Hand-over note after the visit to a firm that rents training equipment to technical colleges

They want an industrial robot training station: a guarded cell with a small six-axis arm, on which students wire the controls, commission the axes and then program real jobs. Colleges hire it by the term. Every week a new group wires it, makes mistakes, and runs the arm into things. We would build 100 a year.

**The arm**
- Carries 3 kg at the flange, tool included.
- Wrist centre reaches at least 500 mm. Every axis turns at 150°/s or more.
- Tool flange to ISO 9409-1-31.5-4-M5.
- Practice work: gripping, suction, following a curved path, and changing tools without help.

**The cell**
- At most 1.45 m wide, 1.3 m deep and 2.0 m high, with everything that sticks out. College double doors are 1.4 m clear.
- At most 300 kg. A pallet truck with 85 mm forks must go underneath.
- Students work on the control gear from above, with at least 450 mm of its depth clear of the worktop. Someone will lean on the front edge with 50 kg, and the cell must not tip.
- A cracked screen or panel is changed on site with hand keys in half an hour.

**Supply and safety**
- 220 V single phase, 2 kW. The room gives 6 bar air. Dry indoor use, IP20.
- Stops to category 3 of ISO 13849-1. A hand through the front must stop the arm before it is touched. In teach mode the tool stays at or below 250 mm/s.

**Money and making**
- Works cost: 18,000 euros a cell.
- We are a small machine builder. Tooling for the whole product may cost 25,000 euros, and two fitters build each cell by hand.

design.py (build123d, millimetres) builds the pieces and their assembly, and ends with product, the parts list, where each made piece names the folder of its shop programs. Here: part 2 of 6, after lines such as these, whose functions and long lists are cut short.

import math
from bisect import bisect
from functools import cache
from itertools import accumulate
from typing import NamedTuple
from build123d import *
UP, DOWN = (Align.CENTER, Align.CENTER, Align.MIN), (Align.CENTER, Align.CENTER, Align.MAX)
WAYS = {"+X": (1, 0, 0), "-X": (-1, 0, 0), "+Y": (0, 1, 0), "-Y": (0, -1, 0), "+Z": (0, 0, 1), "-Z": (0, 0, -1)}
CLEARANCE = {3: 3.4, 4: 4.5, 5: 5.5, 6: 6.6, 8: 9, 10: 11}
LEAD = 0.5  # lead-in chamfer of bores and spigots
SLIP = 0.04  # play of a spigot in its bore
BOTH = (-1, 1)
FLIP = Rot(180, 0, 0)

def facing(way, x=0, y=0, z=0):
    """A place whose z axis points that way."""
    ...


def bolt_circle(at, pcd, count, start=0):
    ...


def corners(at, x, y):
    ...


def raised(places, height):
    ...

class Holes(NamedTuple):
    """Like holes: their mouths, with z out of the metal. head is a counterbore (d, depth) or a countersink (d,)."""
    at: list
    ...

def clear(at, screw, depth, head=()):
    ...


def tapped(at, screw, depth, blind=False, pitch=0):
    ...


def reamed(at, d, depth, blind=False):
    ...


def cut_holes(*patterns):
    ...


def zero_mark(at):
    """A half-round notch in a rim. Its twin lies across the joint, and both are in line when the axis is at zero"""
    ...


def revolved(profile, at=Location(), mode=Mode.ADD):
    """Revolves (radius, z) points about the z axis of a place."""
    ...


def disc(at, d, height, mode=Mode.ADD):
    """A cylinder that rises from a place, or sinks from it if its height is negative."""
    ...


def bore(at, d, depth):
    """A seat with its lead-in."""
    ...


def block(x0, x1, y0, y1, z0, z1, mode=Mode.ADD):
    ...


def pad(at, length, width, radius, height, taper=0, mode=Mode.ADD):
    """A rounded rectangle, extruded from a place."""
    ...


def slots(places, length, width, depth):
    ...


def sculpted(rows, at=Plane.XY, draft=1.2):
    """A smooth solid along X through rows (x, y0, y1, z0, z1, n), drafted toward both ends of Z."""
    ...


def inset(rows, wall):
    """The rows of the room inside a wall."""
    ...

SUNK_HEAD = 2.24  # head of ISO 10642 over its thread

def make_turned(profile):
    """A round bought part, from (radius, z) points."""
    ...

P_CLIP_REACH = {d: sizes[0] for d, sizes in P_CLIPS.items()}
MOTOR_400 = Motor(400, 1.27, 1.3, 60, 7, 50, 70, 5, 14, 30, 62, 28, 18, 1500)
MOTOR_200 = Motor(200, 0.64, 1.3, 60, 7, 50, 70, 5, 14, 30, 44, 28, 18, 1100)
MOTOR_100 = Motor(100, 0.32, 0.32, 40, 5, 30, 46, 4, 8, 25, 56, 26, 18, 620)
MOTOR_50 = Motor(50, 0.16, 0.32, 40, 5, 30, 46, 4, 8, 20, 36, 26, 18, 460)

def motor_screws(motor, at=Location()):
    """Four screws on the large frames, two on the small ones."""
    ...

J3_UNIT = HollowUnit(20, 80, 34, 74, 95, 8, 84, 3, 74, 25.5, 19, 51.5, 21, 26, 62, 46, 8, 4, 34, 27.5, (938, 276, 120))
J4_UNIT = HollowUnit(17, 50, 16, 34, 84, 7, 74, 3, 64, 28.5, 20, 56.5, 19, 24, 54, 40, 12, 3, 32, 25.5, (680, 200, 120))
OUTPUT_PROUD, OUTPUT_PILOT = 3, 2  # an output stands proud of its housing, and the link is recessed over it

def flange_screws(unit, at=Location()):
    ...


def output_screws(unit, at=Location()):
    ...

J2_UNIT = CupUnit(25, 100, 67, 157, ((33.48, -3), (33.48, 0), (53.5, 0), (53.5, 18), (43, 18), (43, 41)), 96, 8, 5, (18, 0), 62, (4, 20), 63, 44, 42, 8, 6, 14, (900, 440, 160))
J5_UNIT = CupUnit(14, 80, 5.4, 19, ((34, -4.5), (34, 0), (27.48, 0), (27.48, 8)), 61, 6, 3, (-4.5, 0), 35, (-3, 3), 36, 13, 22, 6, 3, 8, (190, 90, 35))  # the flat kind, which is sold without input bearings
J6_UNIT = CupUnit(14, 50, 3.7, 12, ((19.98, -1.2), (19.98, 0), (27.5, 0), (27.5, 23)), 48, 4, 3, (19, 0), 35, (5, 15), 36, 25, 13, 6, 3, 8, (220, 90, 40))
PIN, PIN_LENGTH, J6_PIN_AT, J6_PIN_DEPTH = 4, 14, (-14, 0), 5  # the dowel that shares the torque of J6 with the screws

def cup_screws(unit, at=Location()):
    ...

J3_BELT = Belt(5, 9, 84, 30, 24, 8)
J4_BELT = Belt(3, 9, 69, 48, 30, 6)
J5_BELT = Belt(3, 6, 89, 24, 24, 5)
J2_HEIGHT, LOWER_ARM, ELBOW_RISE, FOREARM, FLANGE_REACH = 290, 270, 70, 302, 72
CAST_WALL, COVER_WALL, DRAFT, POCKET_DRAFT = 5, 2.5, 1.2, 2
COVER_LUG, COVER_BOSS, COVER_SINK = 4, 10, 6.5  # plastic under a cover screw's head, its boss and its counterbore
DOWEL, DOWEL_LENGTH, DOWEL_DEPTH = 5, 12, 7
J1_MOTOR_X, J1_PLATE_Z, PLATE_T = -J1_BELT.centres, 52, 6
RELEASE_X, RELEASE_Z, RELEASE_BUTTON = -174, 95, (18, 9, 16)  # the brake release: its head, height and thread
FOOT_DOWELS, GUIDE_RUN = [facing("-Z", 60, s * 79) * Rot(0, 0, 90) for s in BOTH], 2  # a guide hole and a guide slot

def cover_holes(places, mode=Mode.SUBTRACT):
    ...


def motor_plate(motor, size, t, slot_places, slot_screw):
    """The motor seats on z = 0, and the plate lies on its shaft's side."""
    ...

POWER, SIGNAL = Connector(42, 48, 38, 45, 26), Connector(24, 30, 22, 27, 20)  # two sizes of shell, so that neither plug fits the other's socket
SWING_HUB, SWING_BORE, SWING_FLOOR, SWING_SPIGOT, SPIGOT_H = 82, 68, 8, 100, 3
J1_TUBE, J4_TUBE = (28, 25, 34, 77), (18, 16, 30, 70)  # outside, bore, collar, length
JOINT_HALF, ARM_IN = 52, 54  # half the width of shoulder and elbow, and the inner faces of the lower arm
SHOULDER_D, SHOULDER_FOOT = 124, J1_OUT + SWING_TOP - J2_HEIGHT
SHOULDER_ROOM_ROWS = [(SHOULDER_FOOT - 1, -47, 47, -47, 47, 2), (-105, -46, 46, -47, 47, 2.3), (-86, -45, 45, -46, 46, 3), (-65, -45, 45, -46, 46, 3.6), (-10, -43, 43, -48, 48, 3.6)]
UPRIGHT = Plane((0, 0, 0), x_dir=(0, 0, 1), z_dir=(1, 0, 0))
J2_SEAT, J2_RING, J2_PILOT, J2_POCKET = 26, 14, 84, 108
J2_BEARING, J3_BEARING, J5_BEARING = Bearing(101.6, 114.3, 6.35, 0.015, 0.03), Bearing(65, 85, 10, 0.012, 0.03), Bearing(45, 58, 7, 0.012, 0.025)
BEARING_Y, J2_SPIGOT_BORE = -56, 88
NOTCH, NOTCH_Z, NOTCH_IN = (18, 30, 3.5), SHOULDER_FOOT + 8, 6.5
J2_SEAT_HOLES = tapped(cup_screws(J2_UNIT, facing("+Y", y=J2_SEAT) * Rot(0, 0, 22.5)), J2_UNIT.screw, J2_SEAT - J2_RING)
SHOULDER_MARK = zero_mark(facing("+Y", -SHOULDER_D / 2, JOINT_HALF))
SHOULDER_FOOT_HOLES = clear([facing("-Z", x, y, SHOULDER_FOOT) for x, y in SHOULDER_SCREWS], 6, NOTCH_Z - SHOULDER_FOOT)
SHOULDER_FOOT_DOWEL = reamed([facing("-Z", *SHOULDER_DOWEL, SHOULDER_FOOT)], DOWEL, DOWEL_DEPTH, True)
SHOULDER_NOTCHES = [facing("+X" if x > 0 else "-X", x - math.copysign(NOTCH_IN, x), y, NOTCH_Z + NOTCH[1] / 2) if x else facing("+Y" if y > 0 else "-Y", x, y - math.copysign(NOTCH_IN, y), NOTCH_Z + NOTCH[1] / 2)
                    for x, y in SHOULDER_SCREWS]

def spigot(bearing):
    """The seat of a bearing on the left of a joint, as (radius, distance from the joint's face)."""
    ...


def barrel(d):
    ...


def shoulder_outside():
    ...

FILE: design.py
@cache
def shoulder_room():
    with BuildPart() as room:
        add(sculpted(SHOULDER_ROOM_ROWS, UPRIGHT, 0.8))
        disc(facing("+Y", y=J2_RING), SHOULDER_D, JOINT_HALF, Mode.SUBTRACT)
        disc(facing("+Y", y=6 - JOINT_HALF), SHOULDER_D - 2 * CAST_WALL, J2_RING + JOINT_HALF - 6)
        disc(facing("-Y"), J2_SPIGOT_BORE, 80)
    return room.part


@cache
def make_shoulder():
    with BuildPart() as shoulder:
        add(shoulder_outside())
        revolved(spigot(J2_BEARING), facing("-Y", y=-JOINT_HALF))
        add(shoulder_room(), mode=Mode.SUBTRACT)
        bore(facing("+Y", y=JOINT_HALF), J2_POCKET, JOINT_HALF - J2_SEAT)
        bore(facing("+Y", y=J2_SEAT), J2_PILOT, J2_SEAT - J2_RING)
        bore(facing("-Z", z=SHOULDER_FOOT), SWING_SPIGOT, SPIGOT_H + 1)
        for at in SHOULDER_NOTCHES:
            pad(at, *NOTCH, 25, mode=Mode.SUBTRACT)
        cut_holes(J2_SEAT_HOLES, SHOULDER_FOOT_HOLES, SHOULDER_FOOT_DOWEL, SHOULDER_MARK)
    return shoulder.part


# The motors of J2 and J6 close their reducers' grease: they have shaft seals, and their flanges and the J6 adapter are bedded in liquid gasket
ADAPTER_T, ADAPTER_SPIGOT, ORING = 12, 4, (67, 1.5, 1.15, 71.2)  # ring: bore, cord, depth and diameter of its seat
J2_ADAPTER_OUTER = [(J2_PILOT / 2 - LEAD, 0), ((J2_PILOT - SLIP) / 2, LEAD), ((J2_PILOT - SLIP) / 2, ADAPTER_SPIGOT), (J2_UNIT.radius, ADAPTER_SPIGOT), (J2_UNIT.radius, ADAPTER_SPIGOT + ADAPTER_T)]
J2_ADAPTER_TOP = ADAPTER_SPIGOT + ADAPTER_T
J2_ADAPTER_INNER = [(ORING[3] / 2, J2_ADAPTER_TOP), (ORING[3] / 2, J2_ADAPTER_TOP - ORING[2]), (ORING[0] / 2, J2_ADAPTER_TOP - ORING[2]), (ORING[0] / 2, J2_ADAPTER_TOP - 3.3), (MOTOR_400.pilot / 2, J2_ADAPTER_TOP - 3.3), (MOTOR_400.pilot / 2, LEAD), (MOTOR_400.pilot / 2 + LEAD, 0)]
J2_ADAPTER_HOLES = clear(cup_screws(J2_UNIT, Pos(0, 0, ADAPTER_SPIGOT) * FLIP * Rot(0, 0, 22.5)), J2_UNIT.screw, ADAPTER_T), tapped(motor_screws(MOTOR_400, FLIP), MOTOR_400.screw, 8.5, True)


@cache
def make_j2_adapter():
    with BuildPart() as adapter:
        revolved(J2_ADAPTER_OUTER + J2_ADAPTER_INNER)
        cut_holes(*J2_ADAPTER_HOLES)
    return adapter.part


@cache
def make_o_ring():
    with BuildPart() as ring:
        with BuildSketch(Plane.XZ):
            with Locations((ORING[0] / 2 + ORING[1] / 2, 0)):
                Circle(ORING[1] / 2)
        revolve(axis=Axis.Z)
    return ring.part


# ---------------------------------------------------------------- lower arm, its support and their covers, about J2

ARM_R2, ARM_R3, ARM_WAIST = 68, 52, 1000  # radius round J2, round J3, and of the hollow flanks
ARM_FLOOR, ARM_RIM = 60, 80
ARM_SIDE = [(ARM_IN, 2.8), (ARM_IN + 1.2, 1.2), (ARM_IN + 3.5, 0), (ARM_FLOOR, -0.4), (ARM_RIM, 0)]  # y, and how far the outline is drawn in
ARM_CROWN = [(0, 0), (3, 0.2), (7, 1.2), (13.5, 4.5), (18.5, 10), (21.5, 17), (23, 26)]
BRIDGE_X, BRIDGE_Z, BRIDGE, BRIDGE_ROOM, BRIDGE_END, BRIDGE_WAY = -8, 128, (77, 81, 15), (64, 68, 8), 12, 36
J3_MOTOR_Z = LOWER_ARM - math.sqrt(J3_BELT.centres**2 - BRIDGE_X**2)
J3_PLATE_Y, J3_FRAME, J3_SLOTS = 66, (72, 106, 8), (42, 25)
J2_OUT = J2_SEAT + ADAPTER_T + J2_UNIT.out_z
J2_WEB, J2_CUP, J2_CUP_STEP = 8, (110, 92), 64
J1_RANGE, J2_RANGE, J3_RANGE = 167, (-130, 90), (-75, 105)
BRIDGE_DRAFT = 1.05
BUFFER, BUFFER_STUD, BUFFER_SEAT = (20, 10), (6, 10), 23
# Half a degree past each end of J2 and J3, a buffer meets the next casting. Its seat: x, y, z, and where it looks, in degrees from forward
BUFFER_SEATS = [(-32, 0, 68.5, 212), (0.1, 0, 80.8, -49.5), (-17.3, 14, 178.3, 139), (22.4, 14, 188.2, 60.5)]
STOP_LUGS = [((0, 1), [(9, 90), (-44.5, 98)]), ((2,), [(-27, 165), (4, 165)]), ((3,), [(5, 165), (29.5, 155)])]  # the seats of each lug, and its roots in the bridge
J3_SEAT, J3_BOSS_TOP = 46, 64
ARM_COVER_SCREWS = [(s * x, z) for x, z in ((48, 66), (41, 212)) for s in BOTH]
BRIDGE_SCREWS = [(BRIDGE_X + s * 24, BRIDGE_Z + t * 26) for s in BOTH for t in BOTH]
BRIDGE_DOWELS = [(BRIDGE_X, BRIDGE_Z + 28), (BRIDGE_X + 6, BRIDGE_Z - 28)]

ARM_HUB_HOLES = clear(output_screws(J2_UNIT, facing("+Y", y=J2_OUT + J2_WEB) * Rot(0, 0, 22.5)), J2_UNIT.out_screw, J2_WEB)
J3_PLATE_HOLES = tapped(corners(facing("+Y", BRIDGE_X, J3_PLATE_Y, J3_MOTOR_Z), *J3_SLOTS[::-1]), 4, 7.5, True)
J3_SEAT_HOLES = tapped(flange_screws(J3_UNIT, facing("-Y", 0, J3_SEAT, LOWER_ARM)), J3_UNIT.screw, 10, True)
BRIDGE_HOLES = tapped([facing("-Y", x, -ARM_IN, z) for x, z in BRIDGE_SCREWS], 5, BRIDGE_END)
BRIDGE_DOWEL_HOLES = reamed([facing("-Y", x, -ARM_IN, z) for x, z in BRIDGE_DOWELS], DOWEL, DOWEL_DEPTH, True)
ARM_COVER_HOLES = {s: tapped([facing("+Y" if s > 0 else "-Y", x, s * ARM_RIM, z) for x, z in ARM_COVER_SCREWS], 3, 8, True) for s in BOTH}
LOWER_ARM_MARKS = [zero_mark(facing("-Y", 1.5 - r, ARM_IN, z)) for r, z in ((ARM_R2, 0), (ARM_R3, LOWER_ARM))]


def seat_root(x, y, z, turn):
    """Where the face of a buffer's seat leaves the arm's side. x runs along the lug."""
    return Location(Plane((x, ARM_IN, z), x_dir=WAYS["-Y"], z_dir=(math.cos(math.radians(turn)), 0, math.sin(math.radians(turn)))))


BUFFER_HOLES = tapped([seat_root(*seat) * Rot(0, BRIDGE_DRAFT, 0) * Pos(ARM_IN - seat[1], 0) for seat in BUFFER_SEATS], BUFFER_STUD[0], BUFFER_STUD[1] + 0.5, True)


def stop_lug(seats, roots):
    edges = [(seat_root(*BUFFER_SEATS[k]) * Pos(0, s * BUFFER_SEAT / 2)).position for k in seats for s in (1, -1)]
    with BuildSketch(Plane.XZ.offset(-ARM_IN), mode=Mode.PRIVATE) as outline:
        Polygon(*[(at.X, at.Z) for at in edges], *roots, align=None)
    extrude(outline.sketch, amount=ARM_IN - BUFFER_SEATS[seats[0]][1] + BUFFER_SEAT / 2, dir=WAYS["-Y"], taper=BRIDGE_DRAFT)


@cache
def make_buffer():
    (d, height), (stud, length) = BUFFER, BUFFER_STUD
    return make_turned(((0, -length), (stud / 2 - 0.6, -length), (stud / 2, 0.6 - length), (stud / 2, 0), (d / 2, 0), (d / 2, height - 1), (d / 2 - 1, height), (0, height)))


def arm_outline(y, drawn_in=0):
    r2, r3, flank = ARM_R2 - drawn_in, ARM_R3 - drawn_in, ARM_WAIST + drawn_in
    z = ((r2 + flank) ** 2 - (r3 + flank) ** 2 + LOWER_ARM**2) / (2 * LOWER_ARM)
    x = math.sqrt((r2 + flank) ** 2 - z**2)
    low = (x * r2 / (r2 + flank), z * r2 / (r2 + flank))
    high = (x * r3 / (r3 + flank), LOWER_ARM + (z - LOWER_ARM) * r3 / (r3 + flank))
    with BuildSketch(Plane.XZ.offset(-y)) as outline:
        with BuildLine():
            ThreePointArc((-low[0], low[1]), (0, -r2), low)
            ThreePointArc(low, (x - flank, z), high)
            ThreePointArc(high, (0, LOWER_ARM + r3), (-high[0], high[1]))
            ThreePointArc((-high[0], high[1]), (flank - x, z), (-low[0], low[1]))
        make_face()
    return outline.sketch.face()


def arm_side(s):
    loft([arm_outline(s * y, drawn_in) for y, drawn_in in ARM_SIDE], ruled=True)


def arm_tray(s, depth=ARM_RIM - ARM_FLOOR):
    """The hollow behind a cover, less the bosses of its screws."""
    lean = math.tan(math.radians(POCKET_DRAFT))
    loft([arm_outline(s * (ARM_FLOOR + rise), CAST_WALL + (ARM_RIM - ARM_FLOOR - rise) * lean - 0.4) for rise in (0, depth)], ruled=True)
    for x, z in ARM_COVER_SCREWS:
        pad(facing("+Y" if s > 0 else "-Y", x + math.copysign(4, x), s * ARM_FLOOR, z), COVER_BOSS + 9.5, COVER_BOSS + 1.5, 5.5, depth, POCKET_DRAFT, Mode.SUBTRACT)


def drafted(at, d, height, mode=Mode.ADD):
    """A round boss that narrows away from its place."""
    revolved([(0, 0), (d / 2, 0), (d / 2 - abs(height) * math.tan(math.radians(POCKET_DRAFT)), height), (0, height)], at, mode)


@cache
def lower_arm_outside():
    with BuildPart() as outside:
        arm_side(1)
        pad(facing("-Y", BRIDGE_X, ARM_IN, BRIDGE_Z), *BRIDGE, 2 * ARM_IN, BRIDGE_DRAFT)
        for lug in STOP_LUGS:
            stop_lug(*lug)
        with BuildSketch(Plane(facing("-Y", 0, ARM_IN, LOWER_ARM))):
            Circle(J3_UNIT.flange / 2 + 0.3)
        extrude(amount=ARM_IN - J3_SEAT, taper=2)
    return outside.part


@cache
def lower_arm_hub():
    r = J2_CUP[1] / 2 + CAST_WALL
    with BuildPart() as hub:
        revolved([(0, ARM_FLOOR), (ARM_R2 - 1.6, ARM_FLOOR), (ARM_R2 - 2, J2_CUP_STEP + 6), (r + 3, J2_CUP_STEP + 6), (r, J2_CUP_STEP + 9), (r - 0.5, J2_OUT + J2_WEB - 4), (r - 4.5, J2_OUT + J2_WEB), (0, J2_OUT + J2_WEB)], facing("+Y"))
    return hub.part


@cache
def lower_arm_tray(depth=ARM_RIM - ARM_FLOOR):
    with BuildPart() as room:
        arm_tray(1, depth)
        add(lower_arm_hub(), mode=Mode.SUBTRACT)
        pad(facing("+Y", BRIDGE_X, ARM_FLOOR, BRIDGE_Z), *J3_FRAME, J3_PLATE_Y - ARM_FLOOR, POCKET_DRAFT, Mode.SUBTRACT)
        drafted(facing("+Y", 0, ARM_FLOOR, LOWER_ARM), 2 * ARM_R3, J3_BOSS_TOP - ARM_FLOOR, Mode.SUBTRACT)
    return room.part


@cache
def bridge_room():
    """For the J3 motor, with the way of the cables at its end."""
    with BuildPart() as room:
        pad(facing("-Y", BRIDGE_X, J3_PLATE_Y, BRIDGE_Z), *BRIDGE_ROOM, J3_PLATE_Y + ARM_IN - BRIDGE_END)
        disc(facing("-Y", BRIDGE_X, 0, BRIDGE_Z), BRIDGE_WAY, ARM_IN)
    return room.part


@cache
def lower_arm_cup():
    """Round the J2 reducer."""
    with BuildPart() as room:
        revolved([(0, ARM_IN), (J2_CUP[0] / 2, ARM_IN), (J2_CUP[0] / 2, J2_CUP_STEP), (J2_CUP[1] / 2, J2_CUP_STEP), (J2_CUP[1] / 2, J2_OUT - OUTPUT_PILOT), (0, J2_OUT - OUTPUT_PILOT)], facing("+Y"))
    return room.part


@cache
def make_lower_arm():
    with BuildPart() as arm:
        add(lower_arm_outside())
        add(lower_arm_hub())
        add(lower_arm_tray(), mode=Mode.SUBTRACT)
        add(bridge_room(), mode=Mode.SUBTRACT)
        add(lower_arm_cup(), mode=Mode.SUBTRACT)
        bore(facing("-Y", y=J2_OUT - OUTPUT_PILOT), J2_UNIT.out_d, OUTPUT_PILOT)
        bore(facing("-Y", 0, J3_SEAT, LOWER_ARM), J3_UNIT.body, J3_BOSS_TOP - J3_SEAT)
        cut_holes(ARM_HUB_HOLES, J3_PLATE_HOLES, J3_SEAT_HOLES, BRIDGE_HOLES, BRIDGE_DOWEL_HOLES, ARM_COVER_HOLES[1], BUFFER_HOLES, *LOWER_ARM_MARKS)
    return arm.part


SUPPORT_PAD, SUPPORT_FRAME, BEARING_FLOAT, BEARING_LIP = 64, (64, 70, 8), 0.5, 3.5
HARNESS_D, CLIP_BOSS, CLIP_BOSS_TOP = 20, 15, 68
CLIP_HOLES = tapped([facing("-Y", P_CLIP_REACH[HARNESS_D], -CLIP_BOSS_TOP, z) for z in (79, 192)], 6, 9, True)
SUPPORT_SEATS = [(J2_BEARING, 0), (J3_BEARING, LOWER_ARM)]
SUPPORT_WAYS = [*[(0, z, bearing.outer - 5) for bearing, z in SUPPORT_SEATS], (BRIDGE_X, BRIDGE_Z, BRIDGE_WAY)]
SUPPORT_DOWELS = [facing("+Y", x, -ARM_IN, z) * Rot(0, 0, 90) for x, z in BRIDGE_DOWELS]  # a hole and a slot
SUPPORT_HOLES = clear([facing("+Y", x, -ARM_IN, z) for x, z in BRIDGE_SCREWS], 5, SUPPORT_PAD - ARM_IN), reamed(SUPPORT_DOWELS[:1], DOWEL, SUPPORT_PAD - ARM_IN)


def seat_depth(bearing):
    return -BEARING_Y - ARM_IN + bearing.width + BEARING_FLOAT


@cache
def arm_support_outside():
    with BuildPart() as outside:
        arm_side(-1)
    return outside.part


@cache
def arm_support_tray(depth=ARM_RIM - ARM_FLOOR, pad_top=SUPPORT_PAD):
    with BuildPart() as room:
        arm_tray(-1, depth)
        pad(facing("-Y", BRIDGE_X, -ARM_FLOOR, BRIDGE_Z), *SUPPORT_FRAME, pad_top - ARM_FLOOR, POCKET_DRAFT, Mode.SUBTRACT)
        for bearing, z in SUPPORT_SEATS:
            drafted(facing("-Y", 0, -ARM_FLOOR, z), bearing.outer + 15, ARM_IN + seat_depth(bearing) + BEARING_LIP - ARM_FLOOR, Mode.SUBTRACT)
        for at in raised(CLIP_HOLES.at, ARM_FLOOR - CLIP_BOSS_TOP):
            drafted(at, CLIP_BOSS, CLIP_BOSS_TOP - ARM_FLOOR, Mode.SUBTRACT)
    return room.part


@cache
def make_arm_support():
    with BuildPart() as support:
        add(arm_support_outside())
        add(arm_support_tray(), mode=Mode.SUBTRACT)
        for x, z, d in SUPPORT_WAYS:
            disc(facing("-Y", x, -ARM_IN, z), d, ARM_RIM - ARM_IN, Mode.SUBTRACT)
        for bearing, z in SUPPORT_SEATS:
            bore(facing("+Y", 0, -ARM_IN, z), bearing.housing, seat_depth(bearing))
        slots(SUPPORT_DOWELS[1:], GUIDE_RUN, DOWEL + SLIP, SUPPORT_PAD - ARM_IN)
        cut_holes(*SUPPORT_HOLES, ARM_COVER_HOLES[-1], CLIP_HOLES)
    return support.part


def cover_room(outline, rim, crown, screws):
    """The hollow of a cover, less a drafted boss for each screw."""
    height = crown[-1][0]
    with BuildPart() as room:
        loft([outline(rim + rise * (1 - COVER_WALL / height), drawn_in + COVER_WALL * (1 - 0.7 * (rise / height) ** 2)) for rise, drawn_in in crown])
        with Locations(*[facing("+Y", x, rim, z) for x, z in screws]):
            Cone(COVER_BOSS / 2, COVER_BOSS / 2 + height * math.tan(math.radians(DRAFT)), height, align=UP, mode=Mode.SUBTRACT)
    return room.part


def crowned_cover(outline, rim, crown, screws):
    """A shell on the plane y = rim."""
    with BuildPart() as cover:
        loft([outline(rim + rise, drawn_in) for rise, drawn_in in crown])
        add(cover_room(outline, rim, crown, screws), mode=Mode.SUBTRACT)
        cover_holes([facing("+Y", x, rim, z) for x, z in screws])
    return cover.part


@cache
def make_arm_cover():
    return crowned_cover(arm_outline, ARM_RIM, ARM_CROWN, ARM_COVER_SCREWS)


J3_PLATE, J3_PLATE_SLOTS = (98, 64, 6), corners(Location(), *J3_SLOTS)


@cache
def make_j3_motor_plate():
    return motor_plate(MOTOR_200, J3_PLATE, PLATE_T, J3_PLATE_SLOTS, 4)


# ---------------------------------------------------------------- elbow, about J3

ELBOW_D, J4_SEAT, J4_RING = 110, 130, 10
ELBOW_ROWS = [(-84, 66, 92, -14, 14, 2.2), (-81, 54, 105, -27, 27, 2.3), (-72, 40, 120, -39, 39, 2.5), (-55, 28, 133, -48, 48, 2.7), (-25, 21, 141, -51, 51, 2.8),
              (30, 20, 143, -51, 51, 2.8), (80, 20, 142, -51, 51, 2.8), (104, 20, 136, -51, 51, 2.5), (J4_SEAT, 20, 121, -50, 50, 2.05)]  # x, bottom, top, sides
ELBOW_ROOM_ROWS = [(-76, 64, 94, -16, 16, 2.3), (-68, 46, 113, -33, 33, 2.5), (-53, 34, 127, -43, 43, 2.7), (-25, 26, 136, -46, 46, 2.8), (30, 25, 138, -46, 46, 2.8),
                   (80, 25, 137, -46, 46, 2.8), (104, 25, 130, -46, 46, 2.5), (J4_SEAT - J4_RING, 25, 121, -45, 45, 2.2)]
SIDEWAYS = Plane.XZ
ELBOW_NECK, ELBOW_NECK_HALF = [(-48, -14), (38, -34), (104, 34), (104, 60), (-66, 60)], 45
ELBOW_SPLIT, ELBOW_STEP, ELBOW_LEDGE, ELBOW_OPENING = 88, 104, 12, (-60, 28)
J3_OUT = J3_SEAT - J3_UNIT.out_z
J3_WALL, J3_CUP, J3_SPIGOT_BORE, CABLE_WAY = 8, 99, 56, 30
ELBOW_COVER_SCREWS = [Pos(x, s * y, ELBOW_SPLIT) for x, y in ((-38, 37), (85, 38)) for s in BOTH]
J4_MOTOR_X, J4_BRACKET_T, J4_BRACKET_X, J4_BRACKET_HALF = 72, 5, 38, (42, 22)
J4_BRACKET_SCREWS = [Pos(x, s * 35, ELBOW_SPLIT) for x in (45, 63) for s in BOTH]

ELBOW_OUTPUT_HOLES = clear(output_screws(J3_UNIT, facing("+Y", y=J3_OUT)), J3_UNIT.out_screw, J3_WALL)
J4_SEAT_HOLES = tapped(flange_screws(J4_UNIT, facing("+X", J4_SEAT, 0, ELBOW_RISE)), J4_UNIT.screw, J4_RING)
ELBOW_TOP_HOLES = tapped(ELBOW_COVER_SCREWS, 3, 8, True), tapped(J4_BRACKET_SCREWS, 4, 8.5, True)
ELBOW_MARKS = zero_mark(facing("+Y", -ELBOW_D / 2, JOINT_HALF)), zero_mark(facing("+X", J4_SEAT, 0, ELBOW_ROWS[-1][1]))


def elbow_neck(wall, mode=Mode.ADD):
    with BuildPart(mode=Mode.PRIVATE) as neck:
        with BuildSketch(SIDEWAYS) as outline:
            Polygon(*ELBOW_NECK, align=None)
            if wall:
                offset(amount=-wall, kind=Kind.INTERSECTION)
        extrude(amount=ELBOW_NECK_HALF - wall, taper=DRAFT)
        fillet(neck.edges().group_by(Axis.Y)[0], 12 - wall)
        mirror(about=SIDEWAYS)
    add(neck.part, mode=mode)


@cache
def elbow_skin():
    return sculpted(ELBOW_ROWS, SIDEWAYS)


@cache
def elbow_outside():
    with BuildPart() as outside:
        add(elbow_skin())
        elbow_neck(0)
        barrel(ELBOW_D + 1)
    return outside.part


@cache
def elbow_room():
    with BuildPart() as room:
        add(sculpted(ELBOW_ROOM_ROWS, SIDEWAYS))
        elbow_neck(CAST_WALL)
        block(-100, ELBOW_STEP + CAST_WALL, -60, 60, ELBOW_SPLIT - ELBOW_LEDGE, 150, Mode.SUBTRACT)
        pad(Pos((ELBOW_OPENING[0] + ELBOW_STEP + 12) / 2, 0, ELBOW_SPLIT - ELBOW_LEDGE - 6), ELBOW_STEP + 12 - ELBOW_OPENING[0], 2 * ELBOW_OPENING[1], 8, ELBOW_LEDGE + 24)
        disc(facing("+Y", y=J3_OUT - J3_WALL), ELBOW_D, JOINT_HALF, Mode.SUBTRACT)
        disc(facing("-Y", y=J3_OUT - J3_WALL), ELBOW_D - 2 * CAST_WALL, J3_OUT - J3_WALL + JOINT_HALF - 6)
        disc(facing("-Y"), J3_SPIGOT_BORE, 80)
        disc(facing("+Y"), CABLE_WAY, JOINT_HALF)
        disc(facing("+Y", y=J3_OUT + OUTPUT_PILOT), J3_CUP, JOINT_HALF)
    return room.part


@cache
def make_elbow():
    with BuildPart() as elbow:
        add(elbow_outside())
        revolved(spigot(J3_BEARING), facing("-Y", y=-JOINT_HALF))
        block(-100, ELBOW_STEP, -60, 60, ELBOW_SPLIT, 150, Mode.SUBTRACT)
        add(elbow_room(), mode=Mode.SUBTRACT)
        bore(facing("+Y", y=J3_OUT + OUTPUT_PILOT), J3_UNIT.out_d, OUTPUT_PILOT)
        bore(facing("+X", J4_SEAT, 0, ELBOW_RISE), J4_UNIT.body, J4_UNIT.depth + 1)
        cut_holes(ELBOW_OUTPUT_HOLES, J4_SEAT_HOLES, *ELBOW_TOP_HOLES, *ELBOW_MARKS)
    return elbow.part


@cache
def make_elbow_cover():
    inside = inset(ELBOW_ROWS, COVER_WALL)[1:]
    with BuildPart() as cover:
        add(elbow_skin())
        add(sculpted(inside, SIDEWAYS), mode=Mode.SUBTRACT)
        with BuildPart(mode=Mode.PRIVATE) as bosses:
            for at in ELBOW_COVER_SCREWS:
                pad(at * Pos(0, math.copysign(6, at.position.Y)), COVER_BOSS, COVER_BOSS + 12, 4.9, 55)
            add(sculpted(inset(ELBOW_ROWS, 1), SIDEWAYS), mode=Mode.INTERSECT)
        add(bosses.part)
        block(-100, ELBOW_STEP - 0.4, -60, 60, ELBOW_SPLIT, 150, Mode.INTERSECT)
        cover_holes(ELBOW_COVER_SCREWS)
    return cover.part


J4_MOTOR_Z = ELBOW_RISE + J4_BELT.centres
J4_BRACKET_TOP, J4_BRACKET_RELIEF = ELBOW_SPLIT + 47.5, (28, 8, 2)  # the relief under the motor: half its width, its corners and depth
J4_MOTOR = facing("+X", J4_MOTOR_X, 0, J4_MOTOR_Z)
J4_SLACK, J4_TAKE_UP = 2.5, 1  # the motor sinks to let the belt on, and rises to tighten it
J4_TENSION = J4_SLACK + J4_TAKE_UP
# Its screws are reached from behind, along the motor, with the belt on: their nuts slide in grooves of the web
J4_NUT, J4_NUT_GROOVE = (4, 7, 3.2), (7.2, 2, J4_TENSION + 3)
J4_BRACKET_FACE, *J4_BRACKET_SLOTS = [J4_MOTOR * Pos(at.position) * Pos(0, (J4_TAKE_UP - J4_SLACK) / 2, J4_BRACKET_T) * Rot(0, 0, 90) for at in [Location(), *motor_screws(MOTOR_100)]]
J4_NUTS = [J4_MOTOR * Pos(at.position) * Pos(0, 0, J4_BRACKET_T - J4_NUT_GROOVE[1]) * Rot(0, 0, 90) for at in motor_screws(MOTOR_100)]
J4_BRACKET_HOLES = clear(raised(J4_BRACKET_SCREWS, J4_BRACKET_T), 4, J4_BRACKET_T)


@cache
def make_j4_motor_bracket():
    (foot, web), (groove, groove_depth, groove_run), (relief, corner, depth), top = J4_BRACKET_HALF, J4_NUT_GROOVE, J4_BRACKET_RELIEF, ELBOW_SPLIT + J4_BRACKET_T
    with BuildPart() as bracket:
        block(J4_BRACKET_X, J4_MOTOR_X + J4_BRACKET_T, -foot, foot, ELBOW_SPLIT, top)
        pad(Pos(J4_BRACKET_X, 0, top), 2 * (J4_MOTOR_X - J4_BRACKET_X), 2 * relief, corner, -depth, mode=Mode.SUBTRACT)
        block(J4_MOTOR_X, J4_MOTOR_X + J4_BRACKET_T, -web, web, ELBOW_SPLIT, J4_BRACKET_TOP)
        slots([J4_BRACKET_FACE], J4_TENSION, MOTOR_100.pilot + 0.1, J4_BRACKET_T)
        slots(J4_BRACKET_SLOTS, J4_TENSION, CLEARANCE[4], J4_BRACKET_T)
        slots(J4_BRACKET_SLOTS, groove_run, groove, groove_depth)
        cut_holes(J4_BRACKET_HOLES)
    return bracket.part


# ---------------------------------------------------------------- forearm, about J4 over J3

FORE_REAR, FORK_R, FORK_ROOT, FORK_HALF, FORK_CORNER, FORE_SIDE = J4_SEAT + 1, 42, 236, 29, 11, 48
FORE_ROWS = [(FORE_REAR, -49, 49, -49, 49, 2), (146, -50, 50, -49, 49, 2.3), (160, -52, 52, -49, 49, 3.2), (176, -53, 53, -48, 48, 4.6), (230, -53, 53, -46, 46, 6), (280, -53, 53, -43, 43, 8),
             *[(FOREARM + FORK_R * math.sin(math.radians(a)), -53, 53, -FORK_R * math.cos(math.radians(a)), FORK_R * math.cos(math.radians(a)), 8) for a in (0, 20, 40, 58, 72, 82)]]
FORE_ROOM_ROWS = [(158, -36, 36, -42, 42, 2.8), (176, -37, 37, -42, 42, 4), (FORK_ROOT - CAST_WALL, -40, 40, -41, 41, 5)]
J4_OUT = J4_SEAT + J4_UNIT.out_z
J4_WALL, J4_CUP, ROOT_HOLE = 8, 87, 48
J5_SEAT, J5_POCKET, J5_PILOT, J5_PLATE_Y, J5_PLATE_T = 37, 69, 55, 34, 5
J5_MOTOR_X = FOREARM - J5_BELT.centres
J5_RECESS, J5_OPENING, J5_SLOTS, CABLE_WINDOW = (52, 61, 6), (47, 43, 5), (13, 25.5), (50, 48, 6)
HOSE_EYES, HOSE_EYE, HOSE_EYE_Y = (200, FOREARM - 6), (17, 11, 8), 69  # they lead the tool's hoses along the left cover: outside, bore and length
FORE_COVER = (162, FOREARM + 37, 37, 14)  # rear, tip, half height, corner
FORE_CROWN = [(0, 0), (5, 0.8), (9.5, 2.8), (13, 6.5), (15, 11), (16, 17)]
FORE_COVER_SCREWS = [(252, s * 29.5) for s in BOTH] + [(FORE_COVER[0] + 7.5, 0)]
USER_PAD, USER_PAD_X, USER_PAD_TOP = (58, 26, 12), 199, 51

FORE_OUTPUT_HOLES = clear(output_screws(J4_UNIT, facing("-X", J4_OUT)), J4_UNIT.out_screw, J4_WALL)
J5_SEAT_HOLES = tapped(cup_screws(J5_UNIT, facing("+Y", FOREARM, J5_SEAT)), J5_UNIT.screw, J5_SEAT - FORK_HALF)
J5_PLATE_HOLES = tapped(corners(facing("+Y", J5_MOTOR_X, J5_PLATE_Y), *J5_SLOTS), 3, 7)
FOREARM_MARKS = zero_mark(facing("-X", FORE_REAR, 0, FORE_ROWS[0][3])), zero_mark(Pos(FOREARM, FORK_HALF, FORK_R))
FORE_COVER_HOLES = {s: tapped([facing("+Y" if s > 0 else "-Y", x, s * FORE_SIDE, z) for x, z in FORE_COVER_SCREWS], 3, 8, True) for s in BOTH}
USER_HOLES = tapped([Pos(USER_PAD_X + 16, 0, USER_PAD_TOP)], 12, 12, pitch=1), tapped([Pos(USER_PAD_X - x, 0, USER_PAD_TOP) for x in (1, 16)], 10, 12, pitch=1)


@cache
def forearm_outside():
    with BuildPart() as outside:
        add(sculpted(FORE_ROWS))
        pad(Pos(USER_PAD_X, 0, USER_PAD_TOP - 8), *USER_PAD, 8, 8)
    return outside.part


@cache
def forearm_room():
    with BuildPart() as room:
        add(sculpted(FORE_ROOM_ROWS))
        block(J5_MOTOR_X - 32, FORK_ROOT, J5_PLATE_Y - 7, FORE_SIDE, -50, 50, Mode.SUBTRACT)
        pad(facing("+Y", J5_MOTOR_X), *J5_OPENING, 60)
        pad(facing("-Y", J5_MOTOR_X - 4), *CABLE_WINDOW, 60)
        disc(facing("+X", FORK_ROOT - 15), ROOT_HOLE, 20)
    return room.part


def fork_slot(stock=0):
    with BuildSketch(Plane.XY.offset(-60)) as outline:
        with Locations((FORK_ROOT + stock + 75, 0)):
            RectangleRounded(150, 2 * (FORK_HALF - stock), FORK_CORNER - stock)
    return outline.sketch


@cache
def make_forearm():
    with BuildPart() as forearm:
        add(forearm_outside())
        block(FORE_REAR, FOREARM + FORK_R, -FORE_SIDE, FORE_SIDE, -60, 60, Mode.INTERSECT)
        add(forearm_room(), mode=Mode.SUBTRACT)
        extrude(fork_slot(), amount=120, mode=Mode.SUBTRACT)
        disc(facing("+X", FORE_REAR), J4_CUP, J4_OUT - OUTPUT_PILOT - FORE_REAR, Mode.SUBTRACT)
        bore(facing("-X", J4_OUT - OUTPUT_PILOT), J4_UNIT.out_d, OUTPUT_PILOT)
        bore(facing("-X", J4_OUT), J4_TUBE[2], J4_WALL + 1)
        bore(facing("+Y", FOREARM, FORE_SIDE), J5_POCKET, FORE_SIDE - J5_SEAT)
        bore(facing("+Y", FOREARM, J5_SEAT), J5_PILOT, J5_SEAT - FORK_HALF)
        pad(facing("+Y", J5_MOTOR_X, J5_PLATE_Y), *J5_RECESS, FORE_SIDE, mode=Mode.SUBTRACT)
        bore(facing("-Y", FOREARM, -FORE_SIDE), J5_BEARING.housing, FORE_SIDE - FORK_HALF)
        cut_holes(FORE_OUTPUT_HOLES, J5_SEAT_HOLES, J5_PLATE_HOLES, *FORE_COVER_HOLES.values(), *USER_HOLES, *FOREARM_MARKS)
    return forearm.part


def forearm_outline(y, drawn_in=0):
    rear, tip, half, corner = FORE_COVER
    with BuildSketch(Plane.XZ.offset(-y)) as outline:
        with BuildLine():
            x, r, c = rear + drawn_in, half - drawn_in, max(corner - drawn_in, 6)
            Line((x + c, -r), (tip - half, -r))
            ThreePointArc((tip - half, -r), (tip - drawn_in, 0), (tip - half, r))
            Line((tip - half, r), (x + c, r))
            RadiusArc((x + c, r), (x, r - c), -c)
            Line((x, r - c), (x, c - r))
            RadiusArc((x, c - r), (x + c, -r), -c)
        make_face()
    return outline.sketch.face()


@cache
def make_forearm_cover():
    return crowned_cover(forearm_outline, FORE_SIDE, FORE_CROWN, FORE_COVER_SCREWS)


@cache
def make_hose_cover():
    outside, inside, length = HOSE_EYE
    with BuildPart() as cover:
        add(make_forearm_cover())
        for x in HOSE_EYES:
            with BuildSketch(Plane.YZ.offset(x)):
                with Locations((HOSE_EYE_Y, 0)):
                    Circle(outside / 2)
                    Rectangle(outside / 2, outside, align=(Align.MAX, Align.CENTER))
                    Circle(inside / 2, mode=Mode.SUBTRACT)
                with Locations((FORE_SIDE + FORE_CROWN[-1][0] - 1, 0)):
                    Rectangle(outside, 2 * outside, align=(Align.MAX, Align.CENTER), mode=Mode.SUBTRACT)
            extrude(amount=length / 2, both=True)
    return cover.part


J5_PLATE, J5_PLATE_SLOTS = (46, 59, 5), corners(Location(), *J5_SLOTS)


@cache
def make_j5_motor_plate():
    return motor_plate(MOTOR_50, J5_PLATE, J5_PLATE_T, J5_PLATE_SLOTS, 3)


# ---------------------------------------------------------------- wrist, about its centre

WRIST_HALF, WRIST_FRONT, WRIST_REAR, WRIST_ROOM = 28, 30, -28, (42, 42, 4)
J6_SEAT, J6_PILOT, J6_ADAPTER_T = 28, 54, 6
J5_OUT = J5_SEAT - J5_UNIT.out_z
WRIST_CAP, WRIST_CAP_DEPTH, WRIST_CAP_SIDE = (2 * WRIST_HALF, 48, 6), 29, 1.5
WRIST_STEP, WRIST_CAP_TAB, WRIST_CAP_SCREW = (-17, 27), (12, 3), -23  # the seats of the caps' tabs, their width and thickness
AXLE_PILOT, AXLE_PCD, AXLE_WAY, AXLE_SHOULDER, AXLE_END, AXLE_SPIGOT = 30, 37, 26, 49, 42, 1.5
J5_BEARING_Y = -38
LEAD_CHANNEL, LEAD_CHANNEL_Y = (12, 18, 4), -20.5  # takes the leads of J6 from the axle along the motor to its plugs

WRIST_OUTPUT_HOLES = clear(output_screws(J5_UNIT, facing("-Y", y=WRIST_ROOM[0] / 2)), J5_UNIT.out_screw, J5_OUT - WRIST_ROOM[0] / 2, (SUNK_HEAD * 3,))
J6_SEAT_HOLES = tapped(cup_screws(J6_UNIT, facing("+X", J6_SEAT)), J6_UNIT.screw, 6, True)
WRIST_CAP_HOLES = tapped([turn * Pos(WRIST_CAP_SCREW, 0, WRIST_STEP[1]) for turn in (Location(), FLIP)], 3, WRIST_STEP[1] - WRIST_ROOM[1] / 2)

AXLE_HOLES = tapped(bolt_circle(facing("-Y", y=-WRIST_HALF), AXLE_PCD, 4, 45), 3, WRIST_HALF - WRIST_ROOM[0] / 2)
WRIST_MARKS = zero_mark(facing("+Y", 0, WRIST_HALF, FORK_R)), zero_mark(facing("+X", WRIST_FRONT, 0, math.sqrt(FORK_R**2 - WRIST_FRONT**2)))


@cache
def make_wrist():
    with BuildPart() as wrist:
        disc(facing("+Y", y=-WRIST_HALF), 2 * FORK_R, 2 * WRIST_HALF)
        chamfer(wrist.edges().filter_by(GeomType.CIRCLE), 1)
        block(WRIST_REAR, WRIST_FRONT, -50, 50, -50, 50, Mode.INTERSECT)
        for s in BOTH:
            block(WRIST_REAR, WRIST_STEP[0], -50, 50, s * WRIST_STEP[1], s * 50, Mode.SUBTRACT)
        pad(facing("+X", WRIST_REAR), *WRIST_ROOM, WRIST_FRONT - WRIST_REAR, mode=Mode.SUBTRACT)
        pad(facing("+X", WRIST_REAR, LEAD_CHANNEL_Y), *LEAD_CHANNEL, -WRIST_REAR, mode=Mode.SUBTRACT)
        disc(facing("+X", J6_SEAT), J6_PILOT, WRIST_FRONT - J6_SEAT, Mode.SUBTRACT)
        bore(facing("+Y", y=WRIST_HALF), J5_UNIT.out_d, WRIST_HALF - J5_OUT)
        bore(facing("-Y", y=-WRIST_HALF), AXLE_PILOT, WRIST_HALF - WRIST_ROOM[0] / 2 + 1)
        cut_holes(WRIST_OUTPUT_HOLES, J6_SEAT_HOLES, WRIST_CAP_HOLES, AXLE_HOLES, *WRIST_MARKS)
    return wrist.part


@cache
def make_wrist_cap():
    """The upper of two like halves, which close over the plugs of J6."""
    face, (width, t), (step_x, step_z) = facing("-X", WRIST_REAR), WRIST_CAP_TAB, WRIST_STEP
    with BuildPart() as cap:
        pad(face, *WRIST_CAP, WRIST_CAP_DEPTH)
        fillet(cap.edges().group_by(Axis.X)[0], 5)
        block(WRIST_REAR - 4, WRIST_REAR, -width / 2, width / 2, 0, step_z)
        block(WRIST_REAR - 4, step_x - 1, -width / 2, width / 2, step_z, step_z + t)
        with BuildPart(mode=Mode.SUBTRACT) as room:
            pad(face, WRIST_CAP[0] - 2 * WRIST_CAP_SIDE, WRIST_CAP[1] - 2 * COVER_WALL, 4, WRIST_CAP_DEPTH - COVER_WALL)
            fillet(room.edges().group_by(Axis.X)[0], 3)
        split(bisect_by=Plane.XY.offset(0.1))
        disc(WRIST_CAP_HOLES.at[0], CLEARANCE[3], t, Mode.SUBTRACT)
    return cap.part


# The stub axle turns with the wrist, about whose left face it is drawn. Its bearing floats in the fork's cheek.
AXLE_STEP, AXLE_HEAD = J5_BEARING_Y + WRIST_HALF, WRIST_HALF - AXLE_END
AXLE_OUTER = [(AXLE_SHOULDER / 2, AXLE_HEAD), (AXLE_SHOULDER / 2, AXLE_STEP), (J5_BEARING.shaft / 2, AXLE_STEP), (J5_BEARING.shaft / 2, -LEAD), (J5_BEARING.shaft / 2 - LEAD, 0),
              ((AXLE_PILOT - SLIP) / 2, 0), ((AXLE_PILOT - SLIP) / 2, AXLE_SPIGOT - 0.3), ((AXLE_PILOT - SLIP) / 2 - 0.3, AXLE_SPIGOT)]
AXLE_SECTION = [(AXLE_WAY / 2, AXLE_HEAD + 2), (AXLE_WAY / 2 + 2, AXLE_HEAD), *AXLE_OUTER, (AXLE_WAY / 2, AXLE_SPIGOT)]
AXLE_SCREW_HOLES = clear(bolt_circle(Pos(0, 0, AXLE_HEAD) * FLIP, AXLE_PCD, 4, 45), 3, -AXLE_HEAD)


@cache
def make_stub_axle():
    with BuildPart() as axle:
        revolved(AXLE_SECTION)
        cut_holes(AXLE_SCREW_HOLES)
    return axle.part


J6_ADAPTER_OUTER = [((J6_PILOT - SLIP) / 2 - 0.3, 0), ((J6_PILOT - SLIP) / 2, 0.3), ((J6_PILOT - SLIP) / 2, WRIST_FRONT - J6_SEAT + 0.5), (J6_UNIT.radius, WRIST_FRONT - J6_SEAT + 1), (J6_UNIT.radius, J6_ADAPTER_T)]
J6_ADAPTER_INNER = [(20.3, J6_ADAPTER_T), (20, J6_ADAPTER_T - 0.3), (20, J6_ADAPTER_T - 1.5), (MOTOR_50.pilot / 2, J6_ADAPTER_T - 1.5), (MOTOR_50.pilot / 2, LEAD), (MOTOR_50.pilot / 2 + LEAD, 0)]
J6_ADAPTER_HOLES = clear(cup_screws(J6_UNIT, Pos(0, 0, J6_ADAPTER_T)), J6_UNIT.screw, J6_ADAPTER_T), tapped(motor_screws(MOTOR_50, Pos(0, 0, J6_ADAPTER_T)), MOTOR_50.screw, J6_ADAPTER_T)


@cache
def make_j6_adapter():
    with BuildPart() as adapter:
        revolved(J6_ADAPTER_OUTER + J6_ADAPTER_INNER)
        cut_holes(*J6_ADAPTER_HOLES)
    return adapter.part


# The tool flange is ISO 9409-1-31.5-4-M5, about its face.
FLANGE_D, FLANGE_PCD, FLANGE_RECESS, FLANGE_RECESS_DEPTH = 40, 31.5, 20, 9.5
FLANGE_T = FLANGE_REACH - J6_SEAT - J6_ADAPTER_T - J6_UNIT.out_z
FLANGE_OUTER = [(FLANGE_D / 2, -FLANGE_T - 1.5), (FLANGE_D / 2, -LEAD), (FLANGE_D / 2 - LEAD, 0)]
FLANGE_FRONT = [(FLANGE_RECESS / 2 + LEAD, 0), (FLANGE_RECESS / 2, -LEAD), (FLANGE_RECESS / 2, -FLANGE_RECESS_DEPTH), (3, -FLANGE_RECESS_DEPTH)]
FLANGE_BACK = [(3, -FLANGE_T), (J6_UNIT.out_d / 2, -FLANGE_T), (J6_UNIT.out_d / 2, -FLANGE_T - 1.2), (J6_UNIT.out_d / 2 + 0.3, -FLANGE_T - 1.5)]
FLANGE_HOLES = (tapped(bolt_circle(Location(), FLANGE_PCD, 4, 45), 5, 8, True), reamed([Pos(FLANGE_PCD / 2, 0)], DOWEL, DOWEL_DEPTH, True),
                clear(output_screws(J6_UNIT, Pos(0, 0, -FLANGE_RECESS_DEPTH)), J6_UNIT.out_screw, FLANGE_T - FLANGE_RECESS_DEPTH), reamed([Pos(*J6_PIN_AT)], PIN, FLANGE_T), zero_mark(Pos(0, FLANGE_D / 2)))


@cache
def make_tool_flange():
    with BuildPart() as flange:
        revolved(FLANGE_OUTER + FLANGE_FRONT + FLANGE_BACK)
        cut_holes(*FLANGE_HOLES)
    return flange.part


# ================================================================ fittings of the arm

SOCKET_NOSE, SOCKET_FLANGE, SOCKET_BACK, SOCKET_NUT, PLUG_BEND, PLUG_REACH = 16, 3, 12, 4, 36, 45
USER_SOCKET, BULKHEAD = (17, 20, 9), (10, 12, 10)  # size, height, length of thread
AIR_TUBE, SUPPLY_TUBE, SUPPLY_THREAD = 4, 6, 12


@cache
def make_socket(connector):
    with BuildPart() as socket:
        disc(Location(), connector.flange, SOCKET_FLANGE)
        disc(Location(), connector.nose, SOCKET_NOSE)
        disc(Location(), connector.thread, -SOCKET_BACK)
    return socket.part


@cache
def make_angled_plug(connector):
    with BuildPart() as plug:
        disc(Pos(0, 0, 4), connector.plug, 16)
        disc(Pos(0, 0, 20), connector.plug - 3, PLUG_BEND - 17 + connector.gland / 2)
        fillet(plug.edges().group_by(Axis.Z)[-1], 6 if connector is SIGNAL else 8)
        disc(facing("-X", z=PLUG_BEND), connector.gland, PLUG_REACH)
        disc(Location(), connector.nose, SOCKET_NOSE, Mode.SUBTRACT)
    return plug.part


@cache
def make_release_button():
    d, height, thread = RELEASE_BUTTON
    return make_turned(((0, -thread), (6, -thread), (6, 0), (d / 2, 0), (d / 2, height - 4), (d / 2 - 1, height - 3), (5, height - 3), (5, height - 0.5), (4.5, height), (0, height)))


@cache
def make_user_socket():
    d, height, thread = USER_SOCKET
    with BuildPart() as socket:
        disc(Location(), d, height)
        chamfer(socket.edges().group_by(Axis.Z)[-1], 1.5)
        disc(Location(), 12, -thread)
    return socket.part


@cache
def make_bulkhead(d, tube):
    _, height, thread = BULKHEAD
    with BuildPart() as fitting:
        with BuildSketch():
            RegularPolygon(d / 2 + 1, 6, major_radius=False, rotation=30)
        extrude(amount=height - 4)
        disc(Pos(0, 0, -thread), d, thread + height)
        Hole(tube / 2)
    return fitting.part


ELBOW_FITTING = (14, 16)  # height and reach of its mouth


@cache
def make_air_elbow(tee=False):
    """A tee has a second mouth, in line with its stud."""
    height, reach = ELBOW_FITTING
    with BuildPart() as fitting:
        disc(Location(), 5, -4)
        disc(Location(), 10, height + 5)
        fillet(fitting.edges().group_by(Axis.Z)[-1], 3)
        disc(facing("+X", z=height), 9, reach)
        if tee:
            disc(Pos(0, 0, height), 8.6, reach)
            disc(Pos(0, 0, height - 3), AIR_TUBE, reach + 3, Mode.SUBTRACT)
        disc(facing("+X", reach, 0, height), AIR_TUBE, -reach, Mode.SUBTRACT)
        disc(Pos(0, 0, -4), 2, height + 4, Mode.SUBTRACT)
    return fitting.part


# ================================================================ the tool, about the flange's face: z forward, y up

TOOL_PLATE, TOOL_PLATE_T, TOOL_SPIGOT = (60, 90, 10), 10, 3  # the plate's corners pass the forearm's socket and its pad with J5 at its end
CHANGER_D, CHANGER_FLANGE, CHANGER_H, CHANGER_SCREWS, CHANGER_NOSE = 48, (56, 56, 3, 6), 26, (23, 23), (20, 8)
COUPLER_H, COUPLER_WEB = 24, 7
CHANGER_PINS, CHANGER_PIN_H = ((17, 5), (-17, 4)), 5  # place and size: they carry the torque, and a tool goes on one way only
RACK_PIN_X, RACK_PIN_PROUD = 19.5, 4  # two pins of the rack stand in each parked coupler
TOOL_DOWEL, TOOL_DOWEL_X = (3, 8), 8  # two of them clock each joint of a tool
GRIPPER, JAW, JAW_Y, JAW_STROKE, JAW_SCREWS = (28, 46, 2, 50), (12, 10, 15), 12, 5, (4.5, 11)
FINGER, FINGER_TIP = (12, 5, 43), (8, 12)

TOOL_PLATE_HOLES = (clear(bolt_circle(Pos(0, 0, TOOL_PLATE_T), FLANGE_PCD, 4, 45), 5, TOOL_PLATE_T, (9.5, 5.5)), Holes([Pos(FLANGE_PCD / 2, 0, TOOL_PLATE_T)], DOWEL + 0.1, TOOL_PLATE_T),
                    tapped(corners(Pos(0, 0, TOOL_PLATE_T), *CHANGER_SCREWS), 4, TOOL_PLATE_T))
PORT_R = CHANGER_D / 2 - 1
CHANGER_PORTS = tapped([facing("+Y", 0, PORT_R, 16), facing("-Y", 0, -PORT_R, 16)], 5, 5)  # to unlock, and the line that passes through to the tool
COUPLER_PORT = tapped([facing("+Y", 0, PORT_R, COUPLER_H / 2)], 5, 5)
GRIPPER_PORT, GRIPPER_THREAD = tapped([facing("+Y", 0, GRIPPER[1] / 2, 14)], 5, 5), tapped([FLIP], 8, 15)
JAW_THREADS = tapped([facing("+Y", 0, JAW[1] / 2, z) for z in JAW_SCREWS], 3, 7)
FINGER_HOLES = clear([facing("+Y", 0, FINGER[1], z) for z in JAW_SCREWS], 3, FINGER[1])


def tool_dowels(face, tight=False):
    places, depth = [face * Pos(s * TOOL_DOWEL_X, 0) for s in BOTH], TOOL_DOWEL[1] / 2 + 0.5
    return reamed(places, TOOL_DOWEL[0], depth, True) if tight else Holes(places, TOOL_DOWEL[0] + 0.1, depth, blind=True)


@cache
def make_tool_plate():
    with BuildPart() as plate:
        pad(Location(), *TOOL_PLATE, TOOL_PLATE_T)
        disc(Location(), FLANGE_RECESS - SLIP, -TOOL_SPIGOT)
        chamfer(plate.edges().group_by(Axis.Z)[0], 0.3)
        cut_holes(*TOOL_PLATE_HOLES)
    return plate.part


@cache
def make_changer():
    with BuildPart() as master:
        pad(Location(), *CHANGER_FLANGE)
        disc(Location(), CHANGER_D, CHANGER_H)
        d, height = CHANGER_NOSE  # its balls stand out near the tip
        revolved([(0, 0), (d / 2 - 0.05, 0), (d / 2 - 0.05, 4), (d / 2 + 0.5, 4.6), (d / 2 + 0.5, 5.4), (d / 2 - 1, height), (0, height)], Pos(0, 0, CHANGER_H))
        for x, pin in CHANGER_PINS:
            revolved([(0, 0), (pin / 2, 0), (pin / 2, CHANGER_PIN_H - 2), (pin / 2 - 1, CHANGER_PIN_H), (0, CHANGER_PIN_H)], Pos(x, 0, CHANGER_H))
        disc(corners(Location(), *CHANGER_SCREWS), CLEARANCE[4], CHANGER_FLANGE[3], Mode.SUBTRACT)
        disc(CHANGER_PORTS.at, 12, 2, Mode.SUBTRACT)
        cut_holes(CHANGER_PORTS)
    return master.part


@cache
def make_coupler():
    """The changer's tool side. The tool bears on z = 0."""
    r = CHANGER_NOSE[0] / 2
    with BuildPart() as coupler:
        revolved([(4.5, 0), (CHANGER_D / 2 - 1, 0), (CHANGER_D / 2, 1), (CHANGER_D / 2, COUPLER_H - 1), (CHANGER_D / 2 - 1, COUPLER_H), (r + 1, COUPLER_H), (r, COUPLER_H - 1), (r, COUPLER_H - 4),
                  (r + 0.6, COUPLER_H - 4.6), (r + 0.6, COUPLER_WEB), (4.5, COUPLER_WEB)])
        disc(COUPLER_PORT.at, 12, 2, Mode.SUBTRACT)
        for x, pin in CHANGER_PINS:
            bore(Pos(-x, 0, COUPLER_H), pin + SLIP, CHANGER_PIN_H + 1)
        cut_holes(COUPLER_PORT, tool_dowels(FLIP), Holes([FLIP * Pos(s * RACK_PIN_X, 0) for s in BOTH], PIN + 0.2, RACK_PIN_PROUD + 1, head=(PIN + 2.2,)))
    return coupler.part


def jaw_guide(y0, y1, play, mode):
    block(-8 - play, 8 + play, y0, y1, -10 - play, -4 + play, mode)
    block(-4 - play, 4 + play, y0, y1, -4, 0, mode)


@cache
def make_gripper_body():
    with BuildPart() as body:
        with BuildPart(mode=Mode.PRIVATE) as guides:
            for s in BOTH:
                jaw_guide(s * (JAW_Y - JAW_STROKE - JAW[1] / 2), s * (JAW_Y + JAW[1] / 2), 0.03, Mode.ADD)
        pad(Location(), *GRIPPER)
        add(Pos(0, 0, GRIPPER[3]) * guides.part, mode=Mode.SUBTRACT)
        for s in BOTH:  # grooves for reed switches
            for y in (-10, 10):
                block(s * (GRIPPER[0] / 2 - 3), s * GRIPPER[0], y - 2, y + 2, 0, GRIPPER[3] - 12, Mode.SUBTRACT)
        cut_holes(GRIPPER_PORT, GRIPPER_THREAD, tool_dowels(FLIP, True))
    return body.part


@cache
def make_gripper_jaw():
    with BuildPart() as jaw:
        jaw_guide(-JAW[1] / 2, JAW[1] / 2, 0, Mode.ADD)
        block(-4, 4, -JAW[1] / 2, JAW[1] / 2, 0, 0.5)
        block(-JAW[0] / 2, JAW[0] / 2, -JAW[1] / 2, JAW[1] / 2, 0.5, JAW[2])
        cut_holes(JAW_THREADS)
    return jaw.part


@cache
def make_finger():
    """It grips a workpiece from inside its bore."""
    width, t, length = FINGER
    with BuildPart() as finger:
        with BuildSketch(Plane.XZ):
            Polygon((-width / 2, 1), (width / 2, 1), (width / 2, length - FINGER_TIP[1]), (FINGER_TIP[0] / 2, length), (-FINGER_TIP[0] / 2, length), (-width / 2, length - FINGER_TIP[1]), align=None)
        extrude(amount=-t)
        cut_holes(FINGER_HOLES)
    return finger.part


# ================================================================ the frame: 40 series profile with 8 mm slots

WIDTH, DEPTH, HEIGHT, CORNER, POST_FACE = 1200, 1100, 1800, 105, 22
PROFILE, SLOT, LIP, SLOT_DEPTH, CORE, END_TAP, KEY_HOLE = 40, 8.4, 4.3, 12.8, 6.8, 20, 7
FRAME_Z, TABLE_Z, TABLE_T = 90, 890, 12
PLINTH_Z, MID_Z, BEAM_Z, HEADER_Z, TOP_Z = FRAME_Z + PROFILE, 565, TABLE_Z - TABLE_T - PROFILE, 1632, HEIGHT - PROFILE / 2  # middles of the rails
OPENING, SIDE_OPENING, CORNER_FACE = WIDTH - 2 * (CORNER + POST_FACE), DEPTH - 2 * (CORNER + POST_FACE), CORNER * math.sqrt(2)
CORNER_RAIL, BEARER, BEARER_Y = 104, WIDTH - 2 * PROFILE, 140
RAIL_SLOT = [(SLOT / 2, 0), (SLOT / 2, LIP), (10.2, LIP), (10.2, 8), (5.4, SLOT_DEPTH)]
POST_SLOT = [(SLOT / 2, 0), (SLOT / 2, LIP), (9.8, LIP), (9.8, 7.6), (7.9, 9.5)]
BEAM_VOID = [(7.3, -17.5), (8, -10.2), (12.8, -5.4), (12.8, 5.4), (8, 10.2), (7.3, 17.5)]

# Each side and each corner has x along its outer face and y inward.
FRONT, RIGHT, REAR, LEFT = Location(), Location((WIDTH / 2, DEPTH / 2), (0, 0, 90)), Location((0, DEPTH), (0, 0, 180)), Location((-WIDTH / 2, DEPTH / 2), (0, 0, 270))
SIDES = [(FRONT, OPENING), (RIGHT, SIDE_OPENING), (REAR, OPENING), (LEFT, SIDE_OPENING)]
CORNERS = [side * Pos(opening / 2 + POST_FACE + CORNER / 2, CORNER / 2) * Rot(0, 0, 45) for side, opening in SIDES]


def both_halves(half):
    return Polygon(*half, *[(-x, y) for x, y in half[::-1]], align=None, mode=Mode.SUBTRACT)


def cores(cells):
    return [(k - (cells - 1) / 2) * PROFILE for k in range(cells)]


@cache
def rail_section(cells, closed=False):
    half = PROFILE / 2
    with BuildSketch() as section:
        RectangleRounded(PROFILE, cells * PROFILE, 3)
        for y in cores(cells):
            with Locations((0, y)):
                Circle(CORE / 2, mode=Mode.SUBTRACT)
            for s in BOTH:
                with Locations(Location((s * half, y), (0, 0, s * 90))):
                    both_halves(RAIL_SLOT[2:] if closed and s < 0 else RAIL_SLOT)
        with Locations(Location((0, -cells * half)), Location((0, cells * half), (0, 0, 180))):
            both_halves(RAIL_SLOT)
        with GridLocations(30, cells * PROFILE - 10, 2, 2):
            Circle(3, mode=Mode.SUBTRACT)
        if cells == 2:
            with Locations(Rot(0, 0, 90)):
                both_halves(BEAM_VOID)
    return section.sketch


def end_threads(length, cells):
    return tapped([facing(way, s * length / 2, 0, z) for way, s in (("-X", -1), ("+X", 1)) for z in cores(cells)], 8, END_TAP)


def cross_holes(spots, d, cells=1):
    return Holes([facing("+Y", x, PROFILE / 2, z) for x in spots for z in cores(cells)], d, PROFILE)


def rail(length, cells, *holes, closed=False):
    """Along x, about its middle."""
    with BuildPart() as bar:
        extrude(Plane.YZ * rail_section(cells, closed), amount=length / 2, both=True)
        cut_holes(*holes)
    return bar.part


DRAWER_W, DRAWER_DEPTH, DRAWER_OUT, DRAWER_Z, DRAWER_SIDE = 920, 570, 530, 610, 1055
SLIDE_SCREW_GROUPS, SLIDE_SCREW_PITCH = (120, 470), 30  # three screws at each end of a runner, from the cell's front with the drawer out
SLIDE_SCREWS = [y + k * SLIDE_SCREW_PITCH for y in SLIDE_SCREW_GROUPS for k in (-1, 0, 1)]
RACK_X, RACK_Y, RACK_H = -424, 516, 430
DRAWER_SIDE_Y = DRAWER_SIDE / 2 - DRAWER_OUT
DRAWER_CROSS_Y = (PROFILE / 2 - DRAWER_OUT, DRAWER_DEPTH - PROFILE / 2 - DRAWER_OUT)

# length, cells and holes of each sawn rail
RAILS = {
    "front_plinth": (OPENING, 2, end_threads(OPENING, 2)),
    "long_beam": (OPENING, 2, end_threads(OPENING, 2)),
    "side_beam": (SIDE_OPENING, 2, end_threads(SIDE_OPENING, 2), cross_holes((-BEARER_Y, BEARER_Y), KEY_HOLE, 2)),
    "bearer": (BEARER, 2, end_threads(BEARER, 2)),
    "corner_beam": (CORNER_RAIL, 2),
    "long_rail": (OPENING, 1, end_threads(OPENING, 1)),
    "side_rail": (SIDE_OPENING, 1, end_threads(SIDE_OPENING, 1)),
    "corner_rail": (CORNER_RAIL, 1),
    "drawer_cross_rail": (DRAWER_W - 2 * PROFILE, 1, end_threads(DRAWER_W - 2 * PROFILE, 1)),
    "drawer_side_rail": (DRAWER_SIDE, 1, cross_holes([y - DRAWER_SIDE_Y for y in DRAWER_CROSS_Y], KEY_HOLE), cross_holes([y - DRAWER_SIDE_Y for y in SLIDE_SCREWS], CLEARANCE[4])),
    "rack_post": (RACK_H, 2, end_threads(RACK_H, 2)),
}


@cache
def make_front_plinth():
    return rail(*RAILS["front_plinth"], closed=True)


@cache
def make_long_beam():
    return rail(*RAILS["long_beam"])


@cache
def make_side_beam():
    return rail(*RAILS["side_beam"])


@cache
def make_bearer():
    return rail(*RAILS["bearer"])


@cache
def make_corner_beam():
    return rail(*RAILS["corner_beam"])


@cache
def make_long_rail():
    return rail(*RAILS["long_rail"])


@cache
def make_side_rail():
    return rail(*RAILS["side_rail"])
